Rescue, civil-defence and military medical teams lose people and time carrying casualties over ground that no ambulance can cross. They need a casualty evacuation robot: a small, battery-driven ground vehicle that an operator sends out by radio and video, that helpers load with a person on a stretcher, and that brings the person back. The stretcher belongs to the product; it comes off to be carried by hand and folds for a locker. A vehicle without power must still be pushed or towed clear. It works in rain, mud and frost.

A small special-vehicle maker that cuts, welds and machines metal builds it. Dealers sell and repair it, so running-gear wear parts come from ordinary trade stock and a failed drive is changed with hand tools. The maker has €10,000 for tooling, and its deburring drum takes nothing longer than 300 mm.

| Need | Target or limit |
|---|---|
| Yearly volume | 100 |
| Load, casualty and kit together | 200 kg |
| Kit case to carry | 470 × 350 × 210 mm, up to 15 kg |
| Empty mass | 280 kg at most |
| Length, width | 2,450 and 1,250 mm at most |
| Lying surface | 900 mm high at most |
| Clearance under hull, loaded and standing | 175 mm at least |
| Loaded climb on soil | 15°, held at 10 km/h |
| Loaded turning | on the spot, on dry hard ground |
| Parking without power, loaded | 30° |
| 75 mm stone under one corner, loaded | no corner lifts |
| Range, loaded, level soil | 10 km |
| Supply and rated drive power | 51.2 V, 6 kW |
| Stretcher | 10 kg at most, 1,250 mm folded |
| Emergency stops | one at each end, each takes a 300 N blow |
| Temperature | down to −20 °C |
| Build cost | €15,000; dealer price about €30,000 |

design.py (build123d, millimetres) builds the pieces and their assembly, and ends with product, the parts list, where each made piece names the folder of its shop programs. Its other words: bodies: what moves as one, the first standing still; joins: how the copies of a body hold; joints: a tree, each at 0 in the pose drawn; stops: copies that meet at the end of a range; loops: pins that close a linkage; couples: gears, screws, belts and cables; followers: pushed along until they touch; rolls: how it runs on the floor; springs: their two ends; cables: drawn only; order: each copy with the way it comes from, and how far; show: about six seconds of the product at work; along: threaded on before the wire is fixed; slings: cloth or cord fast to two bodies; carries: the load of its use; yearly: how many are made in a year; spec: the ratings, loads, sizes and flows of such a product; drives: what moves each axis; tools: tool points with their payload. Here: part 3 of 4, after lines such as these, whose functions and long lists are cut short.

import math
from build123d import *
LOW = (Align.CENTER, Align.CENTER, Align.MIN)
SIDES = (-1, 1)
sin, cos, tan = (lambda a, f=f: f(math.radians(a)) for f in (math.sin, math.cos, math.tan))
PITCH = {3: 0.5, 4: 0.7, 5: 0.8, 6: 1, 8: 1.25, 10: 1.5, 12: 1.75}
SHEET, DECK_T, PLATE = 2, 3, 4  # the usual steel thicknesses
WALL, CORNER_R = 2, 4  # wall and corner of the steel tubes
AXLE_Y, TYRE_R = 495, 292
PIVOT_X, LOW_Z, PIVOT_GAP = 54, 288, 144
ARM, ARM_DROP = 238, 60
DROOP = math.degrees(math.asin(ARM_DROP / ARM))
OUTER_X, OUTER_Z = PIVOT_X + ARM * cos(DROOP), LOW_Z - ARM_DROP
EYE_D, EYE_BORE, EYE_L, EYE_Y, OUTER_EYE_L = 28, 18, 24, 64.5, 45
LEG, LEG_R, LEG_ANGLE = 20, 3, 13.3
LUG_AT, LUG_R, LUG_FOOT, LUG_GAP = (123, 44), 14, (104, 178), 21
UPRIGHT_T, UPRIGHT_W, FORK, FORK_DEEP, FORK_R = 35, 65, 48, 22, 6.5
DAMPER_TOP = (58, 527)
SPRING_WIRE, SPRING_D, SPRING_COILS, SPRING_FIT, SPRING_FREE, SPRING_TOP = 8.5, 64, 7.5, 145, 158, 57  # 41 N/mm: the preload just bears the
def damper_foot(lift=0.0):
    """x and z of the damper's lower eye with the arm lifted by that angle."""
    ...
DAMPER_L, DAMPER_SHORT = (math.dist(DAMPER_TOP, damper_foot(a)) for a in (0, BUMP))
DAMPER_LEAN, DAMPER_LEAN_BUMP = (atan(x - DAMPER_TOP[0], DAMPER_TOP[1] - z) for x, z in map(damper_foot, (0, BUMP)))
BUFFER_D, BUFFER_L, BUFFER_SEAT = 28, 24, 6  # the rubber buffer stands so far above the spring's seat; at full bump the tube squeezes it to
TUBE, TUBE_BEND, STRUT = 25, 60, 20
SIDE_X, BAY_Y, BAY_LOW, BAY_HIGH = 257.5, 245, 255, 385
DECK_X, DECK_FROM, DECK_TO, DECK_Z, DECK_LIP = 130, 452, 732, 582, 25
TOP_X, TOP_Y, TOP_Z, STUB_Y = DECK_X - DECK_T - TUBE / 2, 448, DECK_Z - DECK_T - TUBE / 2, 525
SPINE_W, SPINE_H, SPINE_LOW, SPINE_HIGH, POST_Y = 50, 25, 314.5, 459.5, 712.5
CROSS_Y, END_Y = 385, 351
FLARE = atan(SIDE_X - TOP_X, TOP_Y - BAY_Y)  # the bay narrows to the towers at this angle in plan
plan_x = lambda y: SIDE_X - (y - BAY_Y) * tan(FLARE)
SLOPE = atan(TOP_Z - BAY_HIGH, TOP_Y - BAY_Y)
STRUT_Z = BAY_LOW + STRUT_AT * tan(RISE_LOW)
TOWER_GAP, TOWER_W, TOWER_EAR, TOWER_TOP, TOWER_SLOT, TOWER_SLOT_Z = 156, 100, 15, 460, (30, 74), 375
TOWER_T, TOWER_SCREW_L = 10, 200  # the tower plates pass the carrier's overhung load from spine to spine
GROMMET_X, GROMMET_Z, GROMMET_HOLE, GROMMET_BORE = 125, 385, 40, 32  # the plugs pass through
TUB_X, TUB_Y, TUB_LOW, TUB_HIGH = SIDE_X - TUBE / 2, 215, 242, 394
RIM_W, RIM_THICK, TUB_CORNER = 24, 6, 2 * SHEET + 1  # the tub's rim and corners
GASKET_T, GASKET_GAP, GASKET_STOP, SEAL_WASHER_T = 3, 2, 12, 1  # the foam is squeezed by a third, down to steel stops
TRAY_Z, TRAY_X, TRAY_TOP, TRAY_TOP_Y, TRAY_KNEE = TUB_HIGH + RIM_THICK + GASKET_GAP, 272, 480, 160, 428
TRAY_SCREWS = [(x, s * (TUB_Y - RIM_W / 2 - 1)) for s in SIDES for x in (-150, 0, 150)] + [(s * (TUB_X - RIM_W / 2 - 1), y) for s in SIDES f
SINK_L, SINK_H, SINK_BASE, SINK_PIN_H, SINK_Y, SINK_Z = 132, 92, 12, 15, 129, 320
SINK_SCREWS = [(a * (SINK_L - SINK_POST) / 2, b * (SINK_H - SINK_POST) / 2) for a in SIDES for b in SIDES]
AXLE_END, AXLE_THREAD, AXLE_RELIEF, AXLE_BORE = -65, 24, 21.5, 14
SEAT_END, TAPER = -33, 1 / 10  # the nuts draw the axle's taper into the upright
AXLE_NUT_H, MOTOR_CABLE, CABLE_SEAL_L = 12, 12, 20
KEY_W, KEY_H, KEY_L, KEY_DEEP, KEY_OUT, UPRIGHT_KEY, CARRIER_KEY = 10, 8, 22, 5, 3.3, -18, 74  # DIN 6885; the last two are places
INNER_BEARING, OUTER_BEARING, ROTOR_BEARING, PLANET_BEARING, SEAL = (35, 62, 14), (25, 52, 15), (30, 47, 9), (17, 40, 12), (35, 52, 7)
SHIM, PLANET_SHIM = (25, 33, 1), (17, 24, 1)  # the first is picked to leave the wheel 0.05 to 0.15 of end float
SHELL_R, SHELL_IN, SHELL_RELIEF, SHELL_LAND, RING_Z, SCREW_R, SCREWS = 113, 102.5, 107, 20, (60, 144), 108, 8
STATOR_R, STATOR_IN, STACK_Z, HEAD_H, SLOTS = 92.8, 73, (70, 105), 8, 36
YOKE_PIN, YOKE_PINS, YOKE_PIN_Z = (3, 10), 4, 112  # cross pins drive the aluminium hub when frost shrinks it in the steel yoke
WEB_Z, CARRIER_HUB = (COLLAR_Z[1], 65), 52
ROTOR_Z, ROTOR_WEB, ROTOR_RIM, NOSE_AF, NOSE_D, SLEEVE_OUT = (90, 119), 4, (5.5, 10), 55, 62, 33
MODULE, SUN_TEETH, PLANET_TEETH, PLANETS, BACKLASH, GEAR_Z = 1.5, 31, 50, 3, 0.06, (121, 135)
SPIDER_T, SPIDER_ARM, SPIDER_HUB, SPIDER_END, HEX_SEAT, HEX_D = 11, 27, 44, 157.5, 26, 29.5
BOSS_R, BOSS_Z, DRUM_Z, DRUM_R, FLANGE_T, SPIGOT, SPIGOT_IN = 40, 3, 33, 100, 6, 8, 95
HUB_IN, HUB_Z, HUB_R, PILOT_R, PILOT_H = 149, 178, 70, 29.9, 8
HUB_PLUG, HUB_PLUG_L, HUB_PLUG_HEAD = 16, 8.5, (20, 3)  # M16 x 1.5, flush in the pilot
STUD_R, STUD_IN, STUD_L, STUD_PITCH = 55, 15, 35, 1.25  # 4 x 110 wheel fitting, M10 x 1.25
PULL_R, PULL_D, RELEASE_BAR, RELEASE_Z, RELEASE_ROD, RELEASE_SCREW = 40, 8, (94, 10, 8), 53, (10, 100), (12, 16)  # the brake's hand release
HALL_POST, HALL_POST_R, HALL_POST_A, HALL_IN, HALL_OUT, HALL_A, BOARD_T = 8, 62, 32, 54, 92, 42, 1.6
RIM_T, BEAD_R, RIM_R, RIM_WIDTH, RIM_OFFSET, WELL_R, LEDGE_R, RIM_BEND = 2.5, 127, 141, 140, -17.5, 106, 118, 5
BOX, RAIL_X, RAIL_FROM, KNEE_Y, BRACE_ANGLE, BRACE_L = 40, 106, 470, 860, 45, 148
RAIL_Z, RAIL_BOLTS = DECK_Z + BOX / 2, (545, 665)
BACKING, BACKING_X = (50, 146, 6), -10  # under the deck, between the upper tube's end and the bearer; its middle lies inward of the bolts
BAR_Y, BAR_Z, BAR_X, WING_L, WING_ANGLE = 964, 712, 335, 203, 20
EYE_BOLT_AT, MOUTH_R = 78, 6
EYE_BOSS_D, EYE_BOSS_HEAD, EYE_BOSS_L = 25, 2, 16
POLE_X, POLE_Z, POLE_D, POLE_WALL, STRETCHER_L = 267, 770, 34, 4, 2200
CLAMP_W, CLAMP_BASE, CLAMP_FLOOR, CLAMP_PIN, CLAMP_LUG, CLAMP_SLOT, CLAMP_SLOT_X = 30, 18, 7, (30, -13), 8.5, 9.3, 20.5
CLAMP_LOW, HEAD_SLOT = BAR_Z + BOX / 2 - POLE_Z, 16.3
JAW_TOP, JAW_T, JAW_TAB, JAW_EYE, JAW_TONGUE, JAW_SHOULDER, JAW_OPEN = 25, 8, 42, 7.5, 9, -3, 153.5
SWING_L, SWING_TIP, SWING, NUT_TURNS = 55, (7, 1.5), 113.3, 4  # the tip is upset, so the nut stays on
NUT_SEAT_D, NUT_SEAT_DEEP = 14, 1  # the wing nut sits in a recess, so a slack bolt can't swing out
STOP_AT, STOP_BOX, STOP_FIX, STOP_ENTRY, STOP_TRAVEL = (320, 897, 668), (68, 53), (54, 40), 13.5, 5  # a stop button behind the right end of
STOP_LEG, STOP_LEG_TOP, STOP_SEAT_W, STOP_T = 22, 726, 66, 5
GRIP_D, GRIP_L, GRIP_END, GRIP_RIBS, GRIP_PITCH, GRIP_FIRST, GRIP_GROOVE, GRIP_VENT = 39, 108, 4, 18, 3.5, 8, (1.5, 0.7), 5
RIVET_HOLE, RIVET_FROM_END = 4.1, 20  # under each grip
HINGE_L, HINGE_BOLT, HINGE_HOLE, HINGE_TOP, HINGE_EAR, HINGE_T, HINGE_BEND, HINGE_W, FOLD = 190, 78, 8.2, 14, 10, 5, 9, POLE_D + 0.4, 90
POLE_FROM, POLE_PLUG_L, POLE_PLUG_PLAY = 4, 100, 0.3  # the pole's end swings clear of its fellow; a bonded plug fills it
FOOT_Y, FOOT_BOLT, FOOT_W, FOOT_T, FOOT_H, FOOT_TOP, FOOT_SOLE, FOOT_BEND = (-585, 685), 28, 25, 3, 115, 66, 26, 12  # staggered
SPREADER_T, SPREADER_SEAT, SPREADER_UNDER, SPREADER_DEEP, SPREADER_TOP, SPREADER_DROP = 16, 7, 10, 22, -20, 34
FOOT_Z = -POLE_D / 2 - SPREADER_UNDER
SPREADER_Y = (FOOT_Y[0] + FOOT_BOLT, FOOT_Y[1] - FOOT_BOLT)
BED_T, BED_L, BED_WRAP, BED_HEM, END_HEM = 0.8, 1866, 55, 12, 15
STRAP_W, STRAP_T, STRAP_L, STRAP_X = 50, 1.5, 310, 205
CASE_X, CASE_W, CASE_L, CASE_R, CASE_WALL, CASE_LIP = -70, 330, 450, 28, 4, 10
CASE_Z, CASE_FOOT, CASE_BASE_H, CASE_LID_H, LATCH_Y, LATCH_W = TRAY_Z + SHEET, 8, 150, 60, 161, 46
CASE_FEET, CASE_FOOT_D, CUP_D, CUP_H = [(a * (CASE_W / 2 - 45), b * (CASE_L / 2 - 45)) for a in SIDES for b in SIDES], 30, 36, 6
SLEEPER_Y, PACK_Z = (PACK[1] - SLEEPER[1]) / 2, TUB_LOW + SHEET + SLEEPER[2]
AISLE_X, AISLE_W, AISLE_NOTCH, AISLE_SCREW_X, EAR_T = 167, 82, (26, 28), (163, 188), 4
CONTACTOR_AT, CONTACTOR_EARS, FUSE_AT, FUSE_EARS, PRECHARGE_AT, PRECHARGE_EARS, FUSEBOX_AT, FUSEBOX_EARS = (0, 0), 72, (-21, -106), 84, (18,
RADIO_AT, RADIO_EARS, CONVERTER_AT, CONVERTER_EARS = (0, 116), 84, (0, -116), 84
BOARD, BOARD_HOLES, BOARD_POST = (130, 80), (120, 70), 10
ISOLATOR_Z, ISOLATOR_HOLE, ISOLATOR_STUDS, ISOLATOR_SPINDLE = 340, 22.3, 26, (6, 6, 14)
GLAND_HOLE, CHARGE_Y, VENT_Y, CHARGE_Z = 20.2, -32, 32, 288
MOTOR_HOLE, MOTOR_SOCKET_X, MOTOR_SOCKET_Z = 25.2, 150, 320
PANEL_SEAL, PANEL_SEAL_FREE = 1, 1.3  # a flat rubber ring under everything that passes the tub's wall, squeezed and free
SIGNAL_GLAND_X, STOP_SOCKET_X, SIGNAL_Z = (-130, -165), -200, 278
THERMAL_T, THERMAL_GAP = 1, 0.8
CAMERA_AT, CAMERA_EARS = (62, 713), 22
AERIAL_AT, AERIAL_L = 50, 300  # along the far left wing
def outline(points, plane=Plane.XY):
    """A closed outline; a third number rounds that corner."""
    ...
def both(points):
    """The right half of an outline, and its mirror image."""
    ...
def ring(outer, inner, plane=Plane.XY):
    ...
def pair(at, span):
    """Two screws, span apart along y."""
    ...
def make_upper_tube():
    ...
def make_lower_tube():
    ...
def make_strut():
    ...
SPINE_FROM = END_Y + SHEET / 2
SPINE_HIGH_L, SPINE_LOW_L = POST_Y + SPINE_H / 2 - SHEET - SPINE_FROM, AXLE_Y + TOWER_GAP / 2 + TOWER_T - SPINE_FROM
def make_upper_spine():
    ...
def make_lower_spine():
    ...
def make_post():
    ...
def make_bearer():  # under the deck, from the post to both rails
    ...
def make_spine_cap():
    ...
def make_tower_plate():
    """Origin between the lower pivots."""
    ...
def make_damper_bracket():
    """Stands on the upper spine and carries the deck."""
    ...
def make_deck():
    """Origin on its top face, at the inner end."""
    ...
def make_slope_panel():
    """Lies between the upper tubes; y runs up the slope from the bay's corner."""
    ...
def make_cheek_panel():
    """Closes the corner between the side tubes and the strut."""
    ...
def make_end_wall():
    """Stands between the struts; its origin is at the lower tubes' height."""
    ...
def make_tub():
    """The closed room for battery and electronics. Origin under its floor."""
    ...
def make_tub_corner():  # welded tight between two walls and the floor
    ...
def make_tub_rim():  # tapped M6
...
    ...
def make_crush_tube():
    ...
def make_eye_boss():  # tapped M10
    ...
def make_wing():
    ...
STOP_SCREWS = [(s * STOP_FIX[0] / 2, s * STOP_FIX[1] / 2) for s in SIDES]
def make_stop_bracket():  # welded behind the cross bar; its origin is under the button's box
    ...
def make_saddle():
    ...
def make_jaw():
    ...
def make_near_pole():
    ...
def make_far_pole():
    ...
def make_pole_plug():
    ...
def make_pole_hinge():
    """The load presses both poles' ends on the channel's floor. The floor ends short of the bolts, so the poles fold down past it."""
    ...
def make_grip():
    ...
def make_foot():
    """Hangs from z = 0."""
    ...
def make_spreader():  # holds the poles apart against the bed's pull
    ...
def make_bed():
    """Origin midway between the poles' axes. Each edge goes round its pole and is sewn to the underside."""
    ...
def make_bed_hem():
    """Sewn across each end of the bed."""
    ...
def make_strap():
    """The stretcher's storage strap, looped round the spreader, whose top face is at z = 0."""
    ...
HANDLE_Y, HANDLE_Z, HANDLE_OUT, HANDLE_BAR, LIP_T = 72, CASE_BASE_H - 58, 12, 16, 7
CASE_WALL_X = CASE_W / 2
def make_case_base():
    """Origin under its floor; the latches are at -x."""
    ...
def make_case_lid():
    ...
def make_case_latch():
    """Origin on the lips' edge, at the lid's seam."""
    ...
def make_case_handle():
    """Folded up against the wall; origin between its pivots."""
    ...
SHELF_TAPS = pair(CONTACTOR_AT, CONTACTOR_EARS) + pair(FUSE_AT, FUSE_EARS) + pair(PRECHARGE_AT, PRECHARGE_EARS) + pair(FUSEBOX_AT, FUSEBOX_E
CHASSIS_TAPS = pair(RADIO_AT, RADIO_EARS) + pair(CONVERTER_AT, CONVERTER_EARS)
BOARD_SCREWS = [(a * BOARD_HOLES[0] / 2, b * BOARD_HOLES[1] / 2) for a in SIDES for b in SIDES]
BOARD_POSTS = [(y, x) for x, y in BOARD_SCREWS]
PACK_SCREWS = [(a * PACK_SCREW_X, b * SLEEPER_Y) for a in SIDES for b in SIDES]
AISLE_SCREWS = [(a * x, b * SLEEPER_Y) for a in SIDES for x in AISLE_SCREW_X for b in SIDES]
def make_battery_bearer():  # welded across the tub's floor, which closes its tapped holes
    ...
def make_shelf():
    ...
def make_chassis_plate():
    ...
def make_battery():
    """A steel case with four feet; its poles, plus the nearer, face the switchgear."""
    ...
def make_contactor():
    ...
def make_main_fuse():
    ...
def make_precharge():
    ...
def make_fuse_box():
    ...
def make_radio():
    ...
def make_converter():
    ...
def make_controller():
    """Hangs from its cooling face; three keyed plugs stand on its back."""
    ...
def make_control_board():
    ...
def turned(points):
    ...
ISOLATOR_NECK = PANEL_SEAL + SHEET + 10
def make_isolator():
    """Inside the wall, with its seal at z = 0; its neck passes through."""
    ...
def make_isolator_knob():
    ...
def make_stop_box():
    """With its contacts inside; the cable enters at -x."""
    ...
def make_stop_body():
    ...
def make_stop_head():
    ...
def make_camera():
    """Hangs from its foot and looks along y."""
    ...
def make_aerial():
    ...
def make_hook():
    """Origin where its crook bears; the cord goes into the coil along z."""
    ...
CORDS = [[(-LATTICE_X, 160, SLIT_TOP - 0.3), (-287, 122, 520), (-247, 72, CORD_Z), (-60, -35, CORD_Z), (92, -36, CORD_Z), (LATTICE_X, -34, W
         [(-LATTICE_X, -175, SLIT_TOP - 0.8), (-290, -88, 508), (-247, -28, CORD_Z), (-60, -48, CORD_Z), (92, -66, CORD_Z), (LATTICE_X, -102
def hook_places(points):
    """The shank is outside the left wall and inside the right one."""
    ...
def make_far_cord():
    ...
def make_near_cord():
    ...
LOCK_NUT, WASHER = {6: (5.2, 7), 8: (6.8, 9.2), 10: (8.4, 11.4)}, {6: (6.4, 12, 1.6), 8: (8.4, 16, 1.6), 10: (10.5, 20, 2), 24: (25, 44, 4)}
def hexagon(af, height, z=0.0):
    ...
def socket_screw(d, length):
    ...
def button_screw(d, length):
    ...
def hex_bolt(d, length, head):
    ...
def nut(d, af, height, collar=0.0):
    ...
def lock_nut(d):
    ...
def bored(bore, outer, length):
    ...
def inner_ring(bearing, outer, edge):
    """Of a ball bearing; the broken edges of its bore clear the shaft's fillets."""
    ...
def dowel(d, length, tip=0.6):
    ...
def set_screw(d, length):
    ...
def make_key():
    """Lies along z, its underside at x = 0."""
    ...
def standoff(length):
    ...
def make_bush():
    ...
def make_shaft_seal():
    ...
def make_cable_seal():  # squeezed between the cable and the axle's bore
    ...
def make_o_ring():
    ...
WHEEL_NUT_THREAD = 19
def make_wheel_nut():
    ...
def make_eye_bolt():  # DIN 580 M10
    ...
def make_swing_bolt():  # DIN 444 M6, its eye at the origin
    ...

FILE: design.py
def make_wing_nut():  # DIN 315 M6
    with BuildPart() as part:
        extrude(outline(both([(5, 1), (19, 9, 5), (13, 20, 4.5), (4, 7.5)]), Plane.YZ), 1.15, both=True)
        Cone(6.5, 5, 8, align=LOW)
        Hole(3)
    return part.part


GLAND_H, GLAND_THREAD, GLAND_NUT = 27, 8, 5


def make_gland():  # M20 x 1.5
    with BuildPart() as gland:
        add(hexagon(25, 6.5))
        add(hexagon(25, 9, 10))
        add(turned([(0, -GLAND_THREAD), (10, -GLAND_THREAD), (10, 19), (12, 19), (12, GLAND_H, 5), (0, GLAND_H)]))
        Hole(6.5)
    return gland.part


def flat_seal(bore, outer):
    """As it is before its nut squeezes it, below z = 0."""
    with BuildPart() as seal:
        extrude(ring(outer, bore, Plane.XY.offset(-PANEL_SEAL / 2)), PANEL_SEAL_FREE / 2, both=True)
    return seal.part


def make_grommet():
    r, bore, t = GROMMET_HOLE / 2, GROMMET_BORE / 2, SHEET / 2
    return turned([(bore, -t - 2), (r + 3, -t - 2, 0.8), (r + 3, -t), (r, -t), (r, t), (r + 3, t), (r + 3, t + 2, 0.8), (bore, t + 2)])


def make_breather():  # M20 x 1.5, with a membrane
    with BuildPart() as vent:
        add(hexagon(24, 5))
        add(turned([(0, -GLAND_THREAD), (10, -GLAND_THREAD), (10, 5), (11, 5), (11, 11, 2), (0, 11)]))
    return vent.part


def make_tube_plug():
    r = TUBE / 2 - WALL
    ribs = [p for z in (-11, -7.5, -4) for p in ((r - 1.5, z), (r + 0.4, z + 0.6), (r + 0.4, z + 1), (r - 1.5, z + 1))]
    return turned([(r - 3, -12), (r - 1.5, -12), *ribs, (r - 1.5, 0), (TUBE / 2, 0), (TUBE / 2, 1.5, 1), (0, 1.5), (0, 0), (r - 3, 0)])


def make_seal_lip():
    return turned([(3.35, -0.15), (4.12, 0), (4.12, SEAL_WASHER_T), (3.35, SEAL_WASHER_T + 0.15)])


SPRING_PIN_D = 6  # in the clamps
SPRING_PIN = {3: (0.6, 0.6, 0.36), 6: (1.2, 1.3, 0.72)}  # ISO 8752: wall, chamfer and slot


def spring_pin(d, length):
    wall, taper, slot = SPRING_PIN[d]
    with BuildPart() as pin:
        with Locations((0, 0, -length / 2)):
            Cylinder(d / 2, length)
            chamfer(pin.edges().filter_by(GeomType.CIRCLE), taper, 0.5 * wall)
            Cylinder(d / 2 - wall, length, mode=Mode.SUBTRACT)
        with Locations((0, -d / 2, -length / 2)):
            Box(slot, d, length, mode=Mode.SUBTRACT)
    return pin.part


def make_grip_rivet():  # as set
    return turned([(0, -11.4), (2, -11.4), (2, 0), (4.2, 0), (4.2, 0.6), (2.8, 1.5), (1.2, 1.7), (1.2, 0.5), (0, 0.5)])


SOCKET_IN, SOCKET_OUT, PLUG_OUT, MOTOR_PLUG_OUT = 12, 15, 38, 48


def panel_socket(d):
    """For a hole of d."""
    r = d / 2
    return turned([(0, -SOCKET_IN), (r - 4, -SOCKET_IN), (r - 4, -GLAND_THREAD), (r, -GLAND_THREAD), (r, 0), (r + 3.5, 0), (r + 3.5, 3, 1), (r - 1, 3), (r - 1, SOCKET_OUT), (0, SOCKET_OUT)])


def socket_cover(d, back):
    r = d / 2
    return turned([(0, SOCKET_OUT), (r - 1, SOCKET_OUT), (r - 1, 4), (r + 2.5, 4), (r + 2.5, SOCKET_OUT + 4, 1.5), *back])


def cable_plug(d, length):
    return socket_cover(d, [(d / 2, SOCKET_OUT + 5), (d / 2 - 2, length), (0, length)])


def make_socket_cap():
    return socket_cover(20, [(0, SOCKET_OUT + 4)])


# ---------------------------------------------------------------- places
def at(point, z=(0, 0, 1), x=None):
    return Location(Plane(origin=point, x_dir=x, z_dir=z))


def spread(places, points, z=0.0, turn=Location()):
    return [place * Pos(*point, z) * turn for place in places for point in points]


FLIP, HERE = Rot(180, 0, 0), [Location()]
ENDS = [Rot(0, 0, 180), Location()]  # near, far
QUARTERS = [(1, -1), (1, 1), (-1, -1), (-1, 1)]  # side and end
WHERE = ["near right", "far right", "near left", "far left"]
CORNERS = [Pos(0, b * AXLE_Y, 0) * Rot(0, 0, 90 - 90 * a) for a, b in QUARTERS]
ARMS = [corner * Pos(PIVOT_X, 0, LOW_Z + up) * Rot(0, DROOP, 0) for corner in CORNERS for up in (0, PIVOT_GAP)]
LOWER_ARMS, UPPER_ARMS = ARMS[0::2], ARMS[1::2]
TO_Y = Rot(-90, 0, 0)
DAMPERS = [corner * Pos(DAMPER_TOP[0], 0, DAMPER_TOP[1]) * Rot(0, -DAMPER_LEAN, 0) for corner in CORNERS]
SEATS = [damper * Pos(0, 0, -SPRING_TOP - SPRING_FIT) for damper in DAMPERS]
MOTORS = [corner * at((OUTER_X + UPRIGHT_T / 2, 0, TYRE_R), (1, 0, 0), (0, 1, 0)) for corner in CORNERS]
WHEELS = [motor * Pos(0, 0, HUB_Z + RIM_T) for motor in MOTORS]
on_motors = lambda z, turn=Location(): spread(MOTORS, [(0, 0)], z, turn)
PLANET_AXES = spread(MOTORS, PLANET_PINS)
IN_MESH = [Rot(0, 0, a + 180 + (180 + SUN_TEETH * a) / PLANET_TEETH) for a in PLANET_ANGLES]  # each planet turns a gap to a tooth of the sun


def pivots(places, half):
    """The face under each screw's washer, toward the vehicle's end, and the face under its nut."""
    return [[at((a * x, b * (AXLE_Y + s * half), z), (0, s * b, 0)) for a, b in QUARTERS for x, z in places] for s in (1, -1)]


INNER_PIVOTS = pivots([(PIVOT_X, LOW_Z), (PIVOT_X, LOW_Z + PIVOT_GAP)], TOWER_GAP / 2 + TOWER_T)
OUTER_PIVOTS = pivots([(OUTER_X, OUTER_Z), (OUTER_X, OUTER_Z + PIVOT_GAP)], UPRIGHT_W / 2)
DAMPER_PIVOTS = pivots([DAMPER_TOP, damper_foot()], LUG_GAP / 2 + PLATE)
ON_WASHER = {d: Pos(0, 0, size[2]) for d, size in WASHER.items()}

flare = lambda a, b: (-a * sin(FLARE), b * cos(FLARE), 0)
SIDE_TUBES = [Rot(0, 0, turn) * Pos(SIDE_X, 0, 0) for turn in (0, 180)]
SINKS = [at((a * TUB_X, b * SINK_Y, SINK_Z), (a, 0, 0), (0, b, 0)) for a, b in QUARTERS]
CASE = Pos(CASE_X, 0, CASE_Z + CASE_FOOT)
ON_SHELF, ON_CHASSIS = (Pos(s * AISLE_X, 0, PACK_Z + PLATE) for s in (1, -1))
ON_BOARD = ON_CHASSIS * Pos(0, 0, BOARD_POST) * Rot(0, 0, 90)
in_right_wall = lambda y, z, seal=PANEL_SEAL: at((TUB_X + seal, y, z), (1, 0, 0), (0, 1, 0))
in_end_wall = lambda end, x, z: at((x, end * (TUB_Y + PANEL_SEAL), z), (0, end, 0))
SWITCH, CHARGE_SOCKET, BREATHER = in_right_wall(0, ISOLATOR_Z, 0), in_right_wall(CHARGE_Y, CHARGE_Z), in_right_wall(VENT_Y, CHARGE_Z)
MOTOR_SOCKETS = [in_end_wall(b, a * MOTOR_SOCKET_X, MOTOR_SOCKET_Z) for a, b in QUARTERS]
CONTROL_SOCKETS, GLANDS = [in_end_wall(b, STOP_SOCKET_X, SIGNAL_Z) for b in SIDES], [in_end_wall(1, x, SIGNAL_Z) for x in SIGNAL_GLAND_X]
behind_wall = lambda places: spread(places, [(0, 0)], -PANEL_SEAL - SHEET, FLIP)
ISOLATOR_SEAT = SWITCH * Pos(0, 0, -SHEET - PANEL_SEAL)
STOPS = [Pos(STOP_AT[0], b * STOP_AT[1], STOP_AT[2]) for b in SIDES]
STOP_GLANDS = spread(STOPS, [(-STOP_BOX[0] / 2, 0)], STOP_ENTRY, Rot(0, -90, 0))
CAMERA = Pos(*CAMERA_AT, DECK_Z - DECK_T)
BRACES = [end * Pos(s * RAIL_X, KNEE_Y, RAIL_Z) * Rot(BRACE_ANGLE, 0, 0) for end in ENDS for s in SIDES]
EYE_SEATS = [brace * Pos(0, EYE_BOLT_AT, -BOX / 2) * FLIP for brace in BRACES]
WINGS = [end * wing for end in ENDS for wing in (Pos(-BAR_X, BAR_Y, BAR_Z) * Rot(0, 0, 90 + WING_ANGLE), Pos(BAR_X, BAR_Y, BAR_Z) * Rot(0, 0, 90 - WING_ANGLE) * FLIP)]
AERIAL = WINGS[2] * Pos(0, AERIAL_AT, BOX / 2)
RAIL_HOLES = [(s * RAIL_X, y) for s in SIDES for y in RAIL_BOLTS]
CLAMPS = [Pos(a * POLE_X, b * BAR_Y, POLE_Z) * Rot(0, 0, 90 - 90 * a) for a, b in QUARTERS]
UNDONE = [a < 0 for a, b in QUARTERS]
SWINGS = [clamp * Pos(CLAMP_PIN[0], 0, CLAMP_PIN[1]) * Rot(0, SWING * undone, 0) for clamp, undone in zip(CLAMPS, UNDONE)]
WING_NUTS = [swing * Pos(0, 0, JAW_TOP - NUT_SEAT_DEEP - CLAMP_PIN[1] + NUT_TURNS * PITCH[6] * undone) for swing, undone in zip(SWINGS, UNDONE)]
POLES_X = [Pos(s * POLE_X, 0, POLE_Z) for s in SIDES]
FOOT_HOLES, SPREADER_HOLES = [(0, y + s * FOOT_BOLT) for s, y in zip(SIDES, FOOT_Y)], [(0, y) for y in SPREADER_Y]
GRIPS = [at((a * POLE_X, b * (STRETCHER_L / 2 - GRIP_L), POLE_Z), (0, b, 0), (0, 0, -1)) for a, b in QUARTERS]
HINGE_FACES = [[at((a * (POLE_X + s * (HINGE_W / 2 + HINGE_T)), b * HINGE_BOLT, POLE_Z), (s * a, 0, 0), (0, 1, 0)) for a in SIDES for b in SIDES] for s in (1, -1)]

if __name__ == "__main__":
    def each(piece, places):
        return [place * piece for place in places]

    assembly = Compound(children=[
        Pos(0, 0, TUB_LOW) * make_tub(),  # Tub-1
        Pos(0, 0, TUB_HIGH) * make_tub_rim(),  # Tub rim-1
        *each(make_tub_corner(), [Pos(a * (TUB_X - TUB_CORNER / 2), b * (TUB_Y - TUB_CORNER / 2), TUB_LOW) for a, b in QUARTERS]),  # Tub corner
        *each(make_battery_bearer(), spread(HERE, pair((0, 0), 2 * SLEEPER_Y), TUB_LOW + SHEET)),  # Battery bearer
        *each(make_lower_tube(), spread(SIDE_TUBES, [(0, 0)], BAY_LOW)),  # Lower tube
        *each(make_upper_tube(), spread(SIDE_TUBES, [(0, 0)], BAY_HIGH)),  # Upper tube
        *each(make_strut(), [at((a * plan_x(END_Y), b * END_Y, STRUT_Z), x=flare(a, b)) for a, b in QUARTERS]),  # Strut
        *each(make_cheek_panel(), [at((a * SIDE_X, b * BAY_Y, BAY_LOW), Vector(flare(a, b)).cross(Vector(0, 0, 1)), flare(a, b)) for a, b in QUARTERS]),  # Cheek panel
        *each(make_slope_panel(), [end * Pos(0, BAY_Y, BAY_HIGH) * Rot(SLOPE, 0, 0) for end in ENDS]),  # Slope panel
        *each(make_end_wall(), [end * Pos(0, END_Y, STRUT_Z) * Rot(90, 0, 0) for end in ENDS]),  # End wall
        *each(make_lower_spine(), spread(ENDS, [(0, SPINE_FROM)], SPINE_LOW)),  # Lower spine
        *each(make_upper_spine(), spread(ENDS, [(0, SPINE_FROM)], SPINE_HIGH)),  # Upper spine
        *each(make_post(), spread(ENDS, [(0, POST_Y)], SPINE_HIGH + SPINE_H / 2, Rot(90, 0, 0))),  # Post
        *each(make_spine_cap(), [end * Pos(0, SPINE_FROM + length + SHEET, z) * Rot(90, 0, 0) for end in ENDS for length, z in ((SPINE_LOW_L, SPINE_LOW), (SPINE_HIGH_L, SPINE_HIGH))]),  # Spine cap
        *each(make_tower_plate(), spread(ENDS, [(0, AXLE_Y - TOWER_GAP / 2), (0, AXLE_Y + TOWER_GAP / 2 + TOWER_T)], LOW_Z, Rot(90, 0, 0))),  # Tower plate
        *each(make_damper_bracket(), spread(ENDS, [(0, AXLE_Y - LUG_GAP / 2), (0, AXLE_Y + LUG_GAP / 2 + PLATE)], SPINE_HIGH + SPINE_H / 2, Rot(90, 0, 0))),  # Damper bracket
        *each(make_deck(), spread(ENDS, [(0, DECK_FROM)], DECK_Z)),  # Deck
        *each(make_bearer(), spread(ENDS, [(0, POST_Y - SPINE_H / 2 - LEG / 2)], DECK_Z - DECK_T - LEG / 2)),  # Bearer
        *each(make_tube_plug(), [at((a * TOP_X, b * STUB_Y, TOP_Z), (0, b, 0)) for a, b in QUARTERS]),  # Tube plug

        *each(make_arm_leg(), [arm * side * Pos(0, EYE_Y, 0) * Rot(0, 0, -LEG_ANGLE) for arm in ARMS for side in (FLIP, Location())]),  # Arm leg
        *each(make_inner_eye(), spread(ARMS, pair((0, 0), 2 * EYE_Y), 0, TO_Y)),  # Inner eye
        *each(make_outer_eye(), spread(ARMS, [(ARM, 0)], 0, TO_Y)),  # Outer eye

        *each(make_arm_web(), spread(UPPER_ARMS, [(0, 0)], LEG / 2)),  # Arm web
        *each(make_arm_tube(), spread(LOWER_ARMS, [(0, 0)], 0, TO_Y)),  # Arm tube
        *each(make_arm_seat(), spread(LOWER_ARMS, [(0, 0)], LEG / 2)),  # Arm seat
        *each(make_damper_lug(), spread(LOWER_ARMS, pair((LUG_AT[0], 0), LUG_GAP + PLATE), LUG_AT[1], Rot(90, 0, 0))),  # Damper lug
        *each(make_bush(), [arm * at((x, s * y, 0), (0, s, 0)) for arm in ARMS for x, y in ((0, EYE_Y + EYE_L / 2), (ARM, OUTER_EYE_L / 2)) for s in SIDES]),  # Bush
        *each(make_inner_sleeve(), spread(ARMS, [(0, 0)], 0, TO_Y)),  # Inner sleeve
        *each(make_outer_sleeve(), spread(ARMS, [(ARM, 0)], 0, TO_Y)),  # Outer sleeve
        *each(make_upright(), spread(CORNERS, [(OUTER_X, 0)], OUTER_Z)),  # Upright
        *each(socket_screw(10, TOWER_SCREW_L), [face * ON_WASHER[10] for face in INNER_PIVOTS[0]]),  # Inner pivot screw
        *each(socket_screw(10, 80), [face * ON_WASHER[10] for face in OUTER_PIVOTS[0]]),  # Outer pivot screw
        *each(socket_screw(10, 45), [face * ON_WASHER[10] for face in DAMPER_PIVOTS[0]]),  # Damper screw
        *each(bored(*WASHER[10]), INNER_PIVOTS[0] + OUTER_PIVOTS[0] + DAMPER_PIVOTS[0]),  # Pivot washer
        *each(lock_nut(10), INNER_PIVOTS[1] + OUTER_PIVOTS[1] + DAMPER_PIVOTS[1]),  # Pivot nut
        *each(make_damper_body(), DAMPERS),  # Damper body
        *each(make_damper_rod(), spread(DAMPERS, [(0, 0)], -DAMPER_L)),  # Damper rod
        *each(make_damper_buffer(), spread(SEATS, [(0, 0)], BUFFER_SEAT)),  # Damper buffer
        *each(make_damper_collar(), SEATS),  # Damper collar
        *each(make_spring(), SEATS),  # Spring

        *each(make_axle(), MOTORS),  # Axle
        *each(make_key(), spread(MOTORS, [(KEYWAYS[0][1], 0)], UPRIGHT_KEY)),  # Upright key
        *each(make_key(), spread(MOTORS, [(KEYWAYS[1][1], 0)], CARRIER_KEY)),  # Carrier key
        *each(bored(*WASHER[24]), on_motors(-UPRIGHT_T, FLIP)),  # Axle washer
        *each(nut(AXLE_THREAD, 36, AXLE_NUT_H), [motor * Pos(0, 0, -UPRIGHT_T - WASHER[24][2] - i * AXLE_NUT_H) * FLIP for motor in MOTORS for i in range(2)]),  # Axle nut
        *each(make_cable_seal(), on_motors(AXLE_END)),  # Cable seal
        *each(make_stator_carrier(), MOTORS),  # Stator carrier
        *each(make_stator(), MOTORS),  # Stator
        *each(make_winding(), [motor * face for motor in MOTORS for face in (Pos(0, 0, STACK_Z[0]) * FLIP, Pos(0, 0, STACK_Z[1]))]),  # Winding
        *each(make_hall_sensor(), [motor * seat for motor in MOTORS for seat in HALL_SEATS]),  # Hall sensor
        *each(make_brake_body(), on_motors(WEB_Z[1])),  # Brake body
        *each(make_brake_disc(), on_motors(WEB_Z[1])),  # Brake disc
        *each(make_brake_armature(), on_motors(WEB_Z[1])),  # Brake armature
        *each(make_release_bar(), on_motors(RELEASE_Z)),  # Release bar
        *each(button_screw(5, 16), spread(MOTORS, PULLS, RELEASE_Z - RELEASE_BAR[2], FLIP)),  # Bar screw
        *each(dowel(*RELEASE_ROD, 1), on_motors(RELEASE_Z)),  # Release rod
        *each(set_screw(*RELEASE_SCREW), on_motors(RELEASE_SCREW_Z)),  # Release screw
        *each(socket_screw(6, 16), spread(MOTORS, BRAKE_SCREWS, WEB_Z[0], FLIP)),  # Brake screw
        *each(standoff(HALL_POST), spread(MOTORS, HALL_POSTS, WEB_Z[0], FLIP)),  # Hall standoff
        *each(make_hall_board(), on_motors(WEB_Z[0] - HALL_POST, FLIP)),  # Hall board
        *each(button_screw(3, 6), spread(MOTORS, HALL_POSTS, WEB_Z[0] - HALL_POST - BOARD_T, FLIP)),  # Hall screw
        *each(make_rotor_hub(), MOTORS),  # Rotor hub
        *each(make_sun_gear(), MOTORS),  # Sun gear
        *each(inner_ring(ROTOR_BEARING, 36.2, 0.3), [motor * Pos(0, 0, ROTOR_Z[0] + i * ROTOR_BEARING[2]) for motor in MOTORS for i in range(2)]),  # Rotor bearing inner ring
        *each(bored(36.7, *ROTOR_BEARING[1:]), [motor * Pos(0, 0, ROTOR_Z[0] + i * ROTOR_BEARING[2]) for motor in MOTORS for i in range(2)]),  # Rotor bearing outer ring
        *each(make_rotor_sleeve(), on_motors(ROTOR_BEARINGS_END)),  # Rotor sleeve
        *each(make_planet_carrier(), MOTORS),  # Planet carrier
        *each(make_planet_pin(), PLANET_AXES),  # Planet pin
        *each(bored(*PLANET_SHIM), spread(PLANET_AXES, [(0, 0)], GEAR_Z[1])),  # Planet shim
        *each(inner_ring(PLANET_BEARING, 24.4, 0.6), spread(PLANET_AXES, [(0, 0)], PLANET_BEARING_Z)),  # Planet bearing inner ring
        *each(bored(24.9, *PLANET_BEARING[1:]), spread(PLANET_AXES, [(0, 0)], PLANET_BEARING_Z)),  # Planet bearing outer ring
        *each(make_planet_gear(), [axis * turn for axis, turn in zip(PLANET_AXES, IN_MESH * len(MOTORS))]),  # Planet gear
        *each(make_gear_shell(), on_motors(0, Rot(0, 0, 180))),  # Gear shell
        *each(make_magnet_ring(), MOTORS),  # Magnet ring
        *each(spring_pin(*YOKE_PIN), [motor * Location(seat) for motor in MOTORS for seat in YOKE_PIN_SEATS]),  # Yoke pin
        *each(make_inner_cover(), MOTORS),  # Inner cover
        *each(make_hub_cover(), MOTORS),  # Hub cover
        *each(make_hub_plug(), on_motors(HUB_PLUG_Z)),  # Hub plug
        *each(make_o_ring(), [motor * Pos(0, 0, z) for motor in MOTORS for z in (RING_Z[0] + ORING_AT, RING_Z[1] - ORING_AT)]),  # O-ring
        *each(make_shaft_seal(), on_motors(SEAL_Z)),  # Shaft seal
        *each(inner_ring(INNER_BEARING, 43.6, 1), on_motors(BEARING_Z)),  # Inboard bearing inner ring
        *each(bored(44.1, *INNER_BEARING[1:]), on_motors(BEARING_Z)),  # Inboard bearing outer ring
        *each(inner_ring(OUTER_BEARING, 33.6, 1), on_motors(OUTER_Z_FROM)),  # Outboard bearing inner ring
        *each(bored(34.1, *OUTER_BEARING[1:]), on_motors(OUTER_Z_FROM)),  # Outboard bearing outer ring
        *each(bored(*SHIM), on_motors(SPIDER_END)),  # Shim
        *each(socket_screw(5, 16), [motor * face * Pos(*hole) for motor in MOTORS for face in (Pos(0, 0, RING_Z[0] - FLANGE_T) * FLIP, Pos(0, 0, HUB_FLANGE)) for hole in COVER_SCREWS]),  # Cover screw
        *each(dowel(10, STUD_L), spread(MOTORS, STUDS, HUB_Z - STUD_IN)),  # Wheel stud
        *each(make_wheel_nut(), spread(WHEELS, STUDS, RIM_T)),  # Wheel nut
        *each(make_outer_rim(), WHEELS),  # Outer rim
        *each(make_inner_rim(), [wheel * FLIP for wheel in WHEELS]),  # Inner rim
        *each(make_valve(), [wheel * Location(VALVE) for wheel in WHEELS]),  # Valve
        *each(make_tyre(), spread(WHEELS, [(0, 0)], RIM_OFFSET)),  # Tyre

        *each(make_heat_sink(), SINKS),  # Heat sink
        *each(make_thermal_pad(), spread(SINKS, [(0, 0)], -SHEET)),  # Thermal pad
        *each(make_controller(), spread(SINKS, [(0, 0)], -SHEET - THERMAL_GAP)),  # Motor controller
        *each(socket_screw(5, 40), spread(SINKS, SINK_SCREWS, SINK_BASE + SINK_PIN_H)),  # Sink screw
        *each(make_gland(), GLANDS + STOP_GLANDS),  # Gland
        *each(nut(20, 26, GLAND_NUT), behind_wall(GLANDS)),  # Gland nut
        *each(make_grommet(), spread(ENDS, [(s * GROMMET_X, END_Y) for s in (-1, 0, 1)], GROMMET_Z, TO_Y)),  # Grommet
        *each(panel_socket(25), MOTOR_SOCKETS),  # Motor socket
        *each(cable_plug(25, MOTOR_PLUG_OUT), MOTOR_SOCKETS),  # Motor plug
        *each(nut(25, 29, 4), behind_wall(MOTOR_SOCKETS)),  # Motor socket nut
        *each(panel_socket(20), CONTROL_SOCKETS),  # Control socket
        *each(cable_plug(20, PLUG_OUT), CONTROL_SOCKETS),  # Control plug
        CHARGE_SOCKET * panel_socket(20),  # Charge socket-1
        CHARGE_SOCKET * make_socket_cap(),  # Charge cap-1
        BREATHER * make_breather(),  # Breather-1
        *each(nut(20, 24, 3), behind_wall([*CONTROL_SOCKETS, CHARGE_SOCKET, BREATHER])),  # Socket nut
        *each(flat_seal(25, 31), MOTOR_SOCKETS),  # Motor socket seal
        *each(flat_seal(20, 25), [*GLANDS, *CONTROL_SOCKETS, CHARGE_SOCKET, BREATHER]),  # Panel seal
        ISOLATOR_SEAT * make_isolator(),  # Isolator-1
        ISOLATOR_SEAT * FLIP * flat_seal(22, 38),  # Isolator seal-1
        SWITCH * nut(22, 27, 6),  # Isolator nut-1
        SWITCH * make_isolator_knob(),  # Isolator knob-1
        Pos(0, 0, PACK_Z) * make_battery(),  # Battery-1
        *each(socket_screw(8, 12), spread(HERE, PACK_SCREWS, PACK_Z + EAR_T)),  # Battery screw
        ON_SHELF * Pos(0, 0, -PLATE) * make_shelf(),  # Shelf-1
        ON_SHELF * Pos(*CONTACTOR_AT) * make_contactor(),  # Contactor-1
        ON_SHELF * Pos(*FUSE_AT) * make_main_fuse(),  # Main fuse-1
        ON_SHELF * Pos(*PRECHARGE_AT) * make_precharge(),  # Precharge-1
        ON_SHELF * Pos(*FUSEBOX_AT) * make_fuse_box(),  # Fuse box-1
        ON_CHASSIS * Pos(0, 0, -PLATE) * make_chassis_plate(),  # Chassis plate-1
        *each(socket_screw(6, 12), spread(HERE, AISLE_SCREWS, PACK_Z + PLATE)),  # Plate screw
        *each(standoff(BOARD_POST), spread([ON_CHASSIS], BOARD_POSTS)),  # Board standoff
        ON_BOARD * make_control_board(),  # Control board-1
        *each(button_screw(3, 6), spread([ON_BOARD], BOARD_SCREWS, BOARD_T)),  # Board screw
        ON_CHASSIS * Pos(*RADIO_AT) * make_radio(),  # Radio-1
        ON_CHASSIS * Pos(*CONVERTER_AT) * make_converter(),  # Converter-1
        *each(button_screw(4, 8), spread([ON_CHASSIS], CHASSIS_TAPS, EAR_T) + spread([ON_SHELF], SHELF_TAPS, EAR_T) + spread([CAMERA], [(s * CAMERA_EARS / 2, 0) for s in SIDES], DECK_T)),  # Unit screw
        CAMERA * make_camera(),  # Camera-1
        AERIAL * make_aerial(),  # Aerial-1
        Pos(0, 0, TUB_HIGH + RIM_THICK) * make_tray_gasket(),  # Tray gasket-1
        *each(bored(6.4, GASKET_STOP, GASKET_GAP), spread(HERE, TRAY_SCREWS, TUB_HIGH + RIM_THICK)),  # Gasket stop
        Pos(0, 0, TRAY_Z) * make_tray(),  # Tray-1
        *each(make_foot_cup(), spread([Pos(CASE_X, 0, CASE_Z)], CASE_FEET)),  # Foot cup
        *each(bored(8.25, 11, SEAL_WASHER_T), spread(HERE, TRAY_SCREWS, CASE_Z)),  # Seal ring
        *each(make_seal_lip(), spread(HERE, TRAY_SCREWS, CASE_Z)),  # Seal lip
        *each(hex_bolt(6, 12, 4), spread(HERE, TRAY_SCREWS, CASE_Z + SEAL_WASHER_T)),  # Tray screw

        CASE * make_case_base(),  # Case base-1
        CASE * Pos(0, 0, CASE_BASE_H) * make_case_lid(),  # Case lid-1
        *each(make_case_latch(), spread([CASE], pair((-CASE_WALL_X - CASE_LIP, 0), 2 * LATCH_Y), CASE_BASE_H)),  # Case latch
        CASE * Pos(-CASE_WALL_X - HANDLE_OUT, 0, HANDLE_Z) * make_case_handle(),  # Case handle-1
        make_far_cord(),  # Far cord-1
        make_near_cord(),  # Near cord-1
        *each(make_hook(), [place for points in CORDS for place in hook_places(points)]),  # Hook

        *each(make_rail(), spread(ENDS, [(s * RAIL_X, RAIL_FROM) for s in SIDES], RAIL_Z)),  # Rail
        *each(make_tie(), spread(ENDS, [(RAIL_X - BOX / 2, RAIL_FROM + BOX / 2)], RAIL_Z, Rot(0, 0, 90))),  # Tie
        *each(make_brace(), BRACES),  # Brace
        *each(make_cross_bar(), spread(ENDS, [(BAR_X, BAR_Y)], BAR_Z, Rot(0, 0, 90))),  # Cross bar
        *each(make_wing(), WINGS),  # Wing
        *each(make_stop_bracket(), [stop * end for stop, end in zip(STOPS, ENDS)]),  # Stop bracket
        *each(make_stop_box(), STOPS),  # Stop box
        *each(make_stop_body(), spread(STOPS, [(0, 0)], STOP_BOX[1])),  # Stop button body
        *each(make_stop_head(), spread(STOPS, [(0, 0)], STOP_BOX[1])),  # Stop button head
        *each(button_screw(4, 12), spread(STOPS, STOP_SCREWS, -STOP_T, FLIP)),  # Stop screw
        *each(make_crush_tube(), spread(ENDS, RAIL_HOLES, DECK_Z + BOX) + spread(ENDS, [(s * POLE_X, BAR_Y) for s in SIDES], BAR_Z + BOX / 2)),  # Crush tube
        *each(make_eye_boss(), EYE_SEATS),  # Eye boss
        *each(make_eye_bolt(), spread(EYE_SEATS[:2], [(0, 0)], EYE_BOSS_HEAD)),  # Eye bolt
        *each(bored(*WASHER[8]), spread(ENDS, RAIL_HOLES, DECK_Z + BOX)),  # Rail washer
        *each(hex_bolt(8, 65, 5.3), spread(ENDS, RAIL_HOLES, DECK_Z + BOX + WASHER[8][2])),  # Rail bolt
        *each(make_deck_backing(), [end * Pos(s * RAIL_X, sum(RAIL_BOLTS) / 2, DECK_Z - DECK_T) * Rot(0, 0, 90 - 90 * s) for end in ENDS for s in SIDES]),  # Deck backing
        *each(lock_nut(8), spread(ENDS, RAIL_HOLES, DECK_Z - DECK_T - BACKING[2], FLIP)),  # Rail nut
        *each(make_saddle(), CLAMPS),  # Saddle
        *each(hex_bolt(10, 75, 6.4), spread(CLAMPS, [(0, 0)], CLAMP_LOW + CLAMP_FLOOR, Rot(0, 0, 90))),  # Saddle bolt
        *each(lock_nut(10), spread(CLAMPS, [(0, 0)], CLAMP_LOW - BOX, FLIP)),  # Saddle nut
        *each(spring_pin(SPRING_PIN_D, CLAMP_W), spread(CLAMPS, [(s * CLAMP_PIN[0], CLAMP_W / 2) for s in SIDES], CLAMP_PIN[1], TO_Y)),  # Clamp pin
        *each(make_jaw(), CLAMPS),  # Jaw
        *each(make_swing_bolt(), SWINGS),  # Swing bolt
        *each(make_wing_nut(), WING_NUTS),  # Wing nut

        *each(make_near_pole(), [place * ENDS[0] for place in POLES_X]),  # Near pole
        *each(make_far_pole(), POLES_X),  # Far pole
        *each(make_pole_hinge(), POLES_X),  # Pole hinge
        *each(make_pole_plug(), [at((a * POLE_X, b * POLE_FROM, POLE_Z), (0, b, 0), (1, 0, 0)) for a, b in QUARTERS]),  # Pole plug
        *each(button_screw(8, 55), HINGE_FACES[0]),  # Pole screw
        *each(lock_nut(8), HINGE_FACES[1]),  # Hinge nut
        *each(make_foot(), spread(POLES_X, [(0, y) for y in FOOT_Y], FOOT_Z)),  # Foot
        *each(make_spreader(), [Pos(0, y, POLE_Z) for y in SPREADER_Y]),  # Spreader
        *each(bored(6.4, 16, SPREADER_UNDER), spread(POLES_X, FOOT_HOLES, FOOT_Z)),  # Foot spacer
        *each(button_screw(6, 60), [place for holes in zip(FOOT_HOLES, SPREADER_HOLES) for place in spread(POLES_X, holes, POLE_D / 2)]),  # Spreader screw
        *each(lock_nut(6), [place for holes in zip(FOOT_HOLES, SPREADER_HOLES) for place in spread(POLES_X, holes, FOOT_Z - FOOT_T, FLIP)]),  # Pole nut
        *each(make_grip(), GRIPS),  # Grip
        *each(make_grip_rivet(), spread(GRIPS, [(GRIP_D / 2, 0)], GRIP_L - RIVET_FROM_END, Rot(0, 90, 0))),  # Grip rivet
        Pos(0, 0, POLE_Z) * make_bed(),  # Bed-1
        *each(make_bed_hem(), spread(HERE, pair((0, 0), BED_L - END_HEM), POLE_Z + POLE_D / 2 + BED_T)),  # Bed hem
        Pos(STRAP_X, SPREADER_Y[0], POLE_Z + SPREADER_TOP) * make_strap(),  # Tie strap-1
    ])


# ---------------------------------------------------------------- product
def of(name, k=0, count=1):
    """The k-th lot of so many copies."""
    return [f"{name}-{k * count + i + 1}" for i in range(count)]


def one(name, k=0):
    return f"{name}-{k + 1}"


def point(place, x=0.0, y=0.0, z=0.0):
    return [round(v, 3) for v in (place * Pos(x, y, z)).position]


def way(place, x=0.0, y=0.0, z=1.0):
    return [round(v, 5) for v in ((place * Pos(x, y, z)).position - place.position).normalized()]


def thread(d, start, end, male=False, pitch=None, places=((0, 0),)):
    return [{"male": male, "d": d, "pitch": pitch or PITCH[d], "from": [*p, start], "to": [*p, end]} for p in places]


def made(material, finish, *names, **more):
    return {name: {"folder": name.lower().replace(" ", "_"), "material": material, "finish": finish, **more} for name in names}


def bought(what, material, finish, grams, **more):
    return {"bought": what, "material": material, "finish": finish, "grams": grams, **more}


def put(copies, start, travel=60, **more):
    return {"put": [copies] if isinstance(copies, str) else copies, "from": list(start), "travel": travel, **more}


def led(copies, *path):
    return {"put": [copies] if isinstance(copies, str) else copies, "path": [list(move) for move in path]}


def group(name, first, *steps):
    return {"group": name, "steps": [{"put": [first] if isinstance(first, str) else first}, *steps]}


UP, DOWN = (0, 0, 1), (0, 0, -1)
STEEL, STRONG_STEEL, ALLOY, GREEN, BLACK = "mild steel S235", "structural steel S355", "aluminium 6061-T6", "#17452a paint", "#1b1c1e paint"
DAMPER = "coil-over damper 260 mm, 10 mm eyes, 50 mm stroke, with bump buffer"
STATOR = "frameless outrunner motor 202 x 35, 36 slots, 32 poles, 48 V 1500 W, 0.42 N m/A, 70 A, 150 A peak, with thermistor and three sensor notches"
BRAKE = "spring-applied holding brake 45 N m, 24 V 40 W, with release rods"
HARD_CASE = "sealed hard case 470 x 350 x 210, IP67, with latches, handle and purge valve"
STOP_BUTTON = "emergency stop button with yellow collar, in a box 68 x 68 x 53, IP67, 2 NC, 24 V 3 A"
SWING_BOLT = "swing bolt DIN 444 M6 x 55 with captive self-locking wing nut"
GLAND = "black nylon cable gland M20 x 1.5 with locknut, IP68"
BONDED_SEAL = "bonded seal M6, 6.7 x 11 x 1, nitrile, 400 bar"
MOTOR_LINK, CONTROL, CHARGE = (f"panel connector M{d}, IP67, keyed, latching, touch-proof, {kind}" for d, kind in
                               ((25, "3 poles 80 A and 8 signal poles, with plug"), (20, "4 poles 10 A, with plug"), (20, "2 poles 25 A, with cap")))
socket_entry = lambda what, grams, d=20: bought(what, "pa6", "black plastic", grams, threads=thread(d, 0, -GLAND_THREAD, True, 1.5))
ISOLATOR = "battery isolator switch 60 V 200 A"
ELASTIC = "elastic cord 8 x 600 with two wire hooks"
standoff_entry = lambda length, grams: bought(f"brass pillar M3 x {length} with a 6 mm stud", "brass", "brass", grams, threads=thread(3, 0, -6, True) + thread(3, length, length - 6))
WHEEL_BEARING, THIN_BEARING = "ball bearing 6007-2RS, 35 x 62 x 14", "ball bearing 6906-2RS, 30 x 47 x 9"
bearing_ring = lambda what, grams: bought(what, "bearing steel", "steel", grams)

pieces = {
    **made(STEEL, GREEN, "Tub", "Tub corner", "Battery bearer", "Strut", "Cheek panel", "Slope panel", "End wall", "Spine cap", "Inner eye", "Outer eye", "Arm web", "Arm tube"),
    **made(STRONG_STEEL, GREEN, "Lower tube", "Upper tube", "Lower spine", "Upper spine", "Post", "Bearer", "Tower plate", "Damper bracket", "Deck",
           "Arm leg", "Arm seat", "Damper lug", "Upright", "Outer rim", "Inner rim"),
    **made(STEEL, GREEN, "Tub rim", threads=thread(6, RIM_THICK, 0, places=TRAY_SCREWS)),
    **made(STEEL, BLACK, "Tray", "Foot cup", "Rail", "Tie", "Brace", "Cross bar", "Wing", "Crush tube"),
    **made(STRONG_STEEL, BLACK, "Stop bracket"),
    **made("alloy steel 42CrMo4", BLACK, "Gear shell"),
    **made(STEEL, BLACK, "Eye boss", threads=thread(10, EYE_BOSS_HEAD, -EYE_BOSS_L)),
    **made(STEEL, "zinc steel", "Chassis plate", "Shelf"),
    **made(STRONG_STEEL, "zinc steel", "Pole hinge", "Deck backing"),
    **made("case-hardening steel 16MnCr5", "steel", "Sun gear", "Planet gear"),
    **made("steel C45", "steel", "Planet carrier", "Planet pin", "Rotor sleeve", "Release bar"),
    **made("stainless steel 304", "stainless steel", "Inner sleeve", "Outer sleeve"),
    **made("alloy steel 42CrMo4", "blackened steel", "Axle"),
    **made("spring steel", BLACK, "Spring"),
    **made("aluminium A356", BLACK, "Inner cover", "Hub cover"),
    **made(ALLOY, "#1f6b45 paint", "Heat sink"),
    **made(ALLOY, "aluminium", "Stator carrier", "Rotor hub", "Saddle", "Jaw", "Spreader", "Pole plug"),
    **made("aluminium 7075-T6", "aluminium", "Near pole", "Far pole"),
    **made("aluminium 5052-H32", "aluminium", "Foot"),
    **made("acetal (POM)", "black plastic", "Grip"),
    **made("silicone", "grey rubber", "Thermal pad"),
    **made("foam", "black foam", "Tray gasket"),  # closed-cell EPDM
    **made("fabric", "#a8b892 fabric", "Bed", "Bed hem"),
    **made("FR4", "green", "Hall board", "Control board"),

    **{name: {"bought": size} for name, size in {
        "Pivot washer": "ISO7089 M10", "Pivot nut": "ISO7040 M10",
        "Axle washer": "ISO7089 M24", "Brake screw": "ISO4762 M6x16", "Hall screw": "ISO7380 M3x6", "O-ring": "ORING 202x2",
        "Bar screw": "ISO7380 M5x16", "Release rod": "ISO2338 10x100", "Release screw": "ISO4026 M12x16",
        "Outboard bearing inner ring": "BEARING 6205", "Outboard bearing outer ring": "BEARING 6205", "Planet bearing inner ring": "BEARING 6203", "Planet bearing outer ring": "BEARING 6203",
        "Battery screw": "ISO4762 M8x12", "Plate screw": "ISO4762 M6x12", "Board screw": "ISO7380 M3x6", "Unit screw": "ISO7380 M4x8", "Stop screw": "ISO7380 M4x12", "Tray screw": "ISO4017 M6x12",
        "Rail washer": "ISO7089 M8", "Rail bolt": "ISO4017 M8x65", "Rail nut": "ISO7040 M8", "Saddle bolt": "ISO4017 M10x75",
        "Hinge nut": "ISO7040 M8", "Pole nut": "ISO7040 M6"}.items()},
    **{name: {"bought": size, "finish": "zinc steel"} for name, size in {
        "Inner pivot screw": f"ISO4762 M10x{TOWER_SCREW_L}", "Outer pivot screw": "ISO4762 M10x80", "Damper screw": "ISO4762 M10x45", "Cover screw": "ISO4762 M5x16", "Sink screw": "ISO4762 M5x40",
        "Pole screw": "ISO7380 M8x55", "Spreader screw": "ISO7380 M6x60"}.items()},
    "Axle nut": {"bought": "ISO4035 M24x1.5", "finish": "blackened steel"},
    "Saddle nut": {"bought": "ISO7040 M10", "finish": "brass"},
    "Bush": bought("flanged plain bush 16 x 18 x 17, flange 24, plastic", "filled pa6 with solid lubricant", "dark grey plastic", 1.6),
    "Damper body": bought(DAMPER, "steel", BLACK, 620),
    "Damper rod": bought(DAMPER, "steel", "blackened steel", 290),
    "Damper buffer": bought(DAMPER, "rubber", "black rubber", 14),
    "Damper collar": bought(DAMPER, "aluminium", BLACK, 45),
    **dict.fromkeys(("Upright key", "Carrier key"), bought("parallel key DIN6885 A 10 x 8 x 22, steel C45", "steel C45", "steel", 12.5)),
    "Stator": bought(STATOR, "electrical steel", "steel", 2500),
    "Winding": bought(STATOR, "copper", "copper", 220),
    "Magnet ring": bought(STATOR, "steel", "nickel", 1450),
    "Brake body": bought(BRAKE, "steel", "zinc steel", 2900, threads=thread(6, 0, 12, places=BRAKE_SCREWS)),
    "Brake armature": bought(BRAKE, "steel", "zinc steel", 520, threads=thread(5, RELEASE_Z - WEB_Z[1], RELEASE_Z - WEB_Z[1] + 12, places=PULLS)),
    "Brake disc": bought(BRAKE, "aluminium", "dark grey", 220),
    "Hub plug": bought("screw plug M16 x 1.5 with hexagon socket and O-ring", "steel", "blackened steel", 17, threads=thread(HUB_PLUG, 0, -HUB_PLUG_L, True, 1.5)),
    "Hall standoff": standoff_entry(HALL_POST, 1.8),
    "Board standoff": standoff_entry(BOARD_POST, 2.2),
    "Shaft seal": bought("rotary shaft seal 35 x 52 x 7, type AS, nbr", "rubber", "black rubber", 18),
    "Inboard bearing inner ring": bearing_ring(WHEEL_BEARING, 55),
    "Inboard bearing outer ring": bearing_ring(WHEEL_BEARING, 100),
    "Rotor bearing inner ring": bearing_ring(THIN_BEARING, 18),
    "Rotor bearing outer ring": bearing_ring(THIN_BEARING, 31),
    "Wheel stud": bought("wheel stud M10 x 1.25 x 35, class 10.9", "steel", "zinc steel", 19, threads=thread(10, 0, STUD_L, True, STUD_PITCH)),
    "Wheel nut": bought("closed wheel nut M10 x 1.25, 17 across flats", "steel", "chrome", 34, threads=thread(10, 0, WHEEL_NUT_THREAD, pitch=STUD_PITCH)),
    "Valve": bought("snap-in tyre valve TR412 with cap", "rubber", "black rubber", 9),
    "Tyre": bought("tubeless ATV tyre 23 x 7-10, 6 ply, 140 kg", "rubber", "black rubber", 6200),
    "Motor controller": bought("brushless motor controller 100 V, 80 A, 160 A peak, Hall inputs, CAN", "aluminium", "black", 620, threads=thread(5, 0, -14, places=SINK_SCREWS)),
    "Gland": bought(GLAND, "pa6", "black plastic", 13, threads=thread(20, 0, -GLAND_THREAD, True, 1.5)),
    "Gland nut": bought(GLAND, "pa6", "black plastic", 2, threads=thread(20, 0, GLAND_NUT, pitch=1.5)),
    "Tube plug": bought("ribbed plug for round tube 25 x 2", "LDPE", "black plastic", 2, flexible=True),
    "Grommet": bought("rubber grommet for a 40 mm hole, 40 x 32, 2 mm panel", "rubber", "black rubber", 5, flexible=True),
    "Stop box": bought(STOP_BUTTON, "PC", "black plastic", 110, threads=thread(4, 0, 10, places=STOP_SCREWS) + [
        {"male": False, "d": 20, "pitch": 1.5, "from": [-STOP_BOX[0] / 2, 0, STOP_ENTRY], "to": [10 - STOP_BOX[0] / 2, 0, STOP_ENTRY]}]),
    "Stop button body": bought(STOP_BUTTON, "pa6", "black plastic", 14),
    "Stop button head": bought(STOP_BUTTON, "pa6", "red plastic", 14),
    "Radio": bought("video and control radio 24 V 6 W, serial port", "aluminium", "aluminium", 140),
    "Converter": bought("DC/DC converter 36 to 72 V in, 24 V 10 A out", "aluminium", "aluminium", 290),
    "Fuse box": bought("fused distributor 58 V, four ways of 60 A", "pa6", "black plastic", 260),
    "Camera": bought("driving camera 24 V 2 W, IP67, on a foot", "aluminium", "black", 130, threads=thread(4, 0, -10, places=[(s * CAMERA_EARS / 2, 0) for s in SIDES])),
    "Aerial": bought("whip aerial on a magnet foot, 50 ohms", "ferrite magnet", "black", 120),
    "Case base": bought(HARD_CASE, "PP", "#1e1f22 plastic", 1750),
    "Case lid": bought(HARD_CASE, "PP", "#1e1f22 plastic", 1400),
    "Case latch": bought(HARD_CASE, "PP", "#1e1f22 plastic", 40),
    "Case handle": bought(HARD_CASE, "PP", "#1e1f22 plastic", 55),
    "Battery": bought("LiFePO4 battery pack 51.2 V 50 Ah, 200 A, with built-in BMS protection, in a steel case with feet", "steel", "#2a5db0 paint", 21000),
    "Contactor": bought("sealed contactor 200 A, coil 24 V 2 W", "pa6", "black plastic", 430),
    "Precharge": bought("precharge module 60 V: relay with 24 V coil, resistor 47 ohms 25 W", "pa6", "black plastic", 60),
    "Main fuse": bought("covered fuse block 58 V: 200 A, with fused taps of 10 A and 25 A", "pa6", "black plastic", 110),
    "Isolator": bought(ISOLATOR, "pa6", "black plastic", 130, threads=thread(22, 0, ISOLATOR_NECK, True, 1.5)),
    "Isolator nut": bought(ISOLATOR, "pa6", "black plastic", 3, threads=thread(22, 0, 6, pitch=1.5)),
    "Isolator seal": bought("flat gasket 22 x 38 x 1.3, EPDM", "rubber", "black rubber", 1.2, flexible=True),
    "Isolator knob": bought(ISOLATOR, "pa6", "red plastic", 25),
    "Far cord": bought(ELASTIC, "rubber", "#2c46c8 plastic", 32, flexible=True),
    "Near cord": bought(ELASTIC, "rubber", "#2c46c8 plastic", 32, flexible=True),
    "Hook": bought(ELASTIC, "spring steel", BLACK, 13),
    "Eye bolt": bought("eye bolt DIN580 M10, 230 kg, steel C15E, zinc-plated", "forged steel C15E", "zinc steel", 93, threads=thread(10, -17, 0, True)),
    "Swing bolt": bought(SWING_BOLT, "steel", "zinc steel", 18, threads=thread(6, SWING_L - SWING_TIP[1], 18, True)),
    "Wing nut": bought(SWING_BOLT, "mild steel", "zinc steel", 8.9, threads=thread(6, 0, 8)),
    "Clamp pin": bought("slotted spring pin ISO 8752 6 x 30, heavy duty, 26.04 kN", "spring steel", "zinc steel", 3.9),
    "Grip rivet": bought("blind rivet 4 x 12, dome, aluminium, grip 6.5 to 8.5", "aluminium", "black", 0.9),
    "Foot spacer": bought("aluminium round spacer M6 x 10, plain, outside 16", "aluminium", "aluminium", 4.6),
    "Gasket stop": bought("spacer washer 6.4 x 12 x 2, stainless steel", "stainless steel", "stainless steel", 1.3),
    "Seal ring": bought(BONDED_SEAL, "zinc steel", "zinc steel", 0.32),
    "Seal lip": bought(BONDED_SEAL, "rubber", "black rubber", 0.023),
    "Shim": bought("shim ring 25 x 33 x 1, steel", "steel", "steel", 2.9),
    "Planet shim": bought("shim ring 17 x 24 x 1, steel, DIN 988", "steel", "steel", 1.8),
    "Cable seal": bought("sealing sleeve for a 12 mm cable in a 14 mm bore, silicone", "silicone", "black rubber", 1.5),
    "Hall sensor": bought("Hall latch SS41, flat TO-92, 4.5 to 24 V, 150 C", "epoxy", "black plastic", 0.1),
    "Motor socket": socket_entry(MOTOR_LINK, 45, 25),
    "Motor plug": bought(MOTOR_LINK, "pa6", "black plastic", 55),
    "Motor socket nut": bought(MOTOR_LINK, "brass", "nickel", 8, threads=thread(25, 0, 4, pitch=1.5)),
    "Motor socket seal": bought("flat gasket for M25, 25 x 31 x 1.3, EPDM", "rubber", "black rubber", 0.4, flexible=True),
    "Panel seal": bought("flat gasket for M20, 20 x 25 x 1.3, EPDM", "rubber", "black rubber", 0.3, flexible=True),
    "Breather": socket_entry("pressure vent M20 x 1.5 with membrane, IP68", 7),
    "Control socket": socket_entry(CONTROL, 12),
    "Control plug": bought(CONTROL, "pa6", "black plastic", 16),
    "Charge socket": socket_entry(CHARGE, 14),
    "Charge cap": bought(CHARGE, "pa6", "black plastic", 4),
    "Socket nut": bought("hex lock nut M20x1.5, 24 across flats, 3 high", "brass", "nickel", 4.5, threads=thread(20, 0, 3, pitch=1.5)),
    "Tie strap": bought("webbing strap 50 mm, hook and loop", "webbing", "#8c9a74 fabric", 25, flexible=True),
    "Yoke pin": bought("slotted spring pin ISO 8752 3 x 10, heavy duty, 6.32 kN", "spring steel", "oiled spring steel", 0.33),
}
# Screws and studs that have no lock nut are set with threadlocker, the release screw with a nylon patch, outer bearing rings with retaining compound; the axle's two nuts are jammed. The gears run in grease.
pieces["Axle"]["threads"] = thread(AXLE_THREAD, AXLE_END, SEAT_END - AXLE_RELIEF_W, True, 1.5) + thread(RELEASE_SCREW[0], OUTER_Z_END, OUTER_Z_END - RELEASE_TAP)
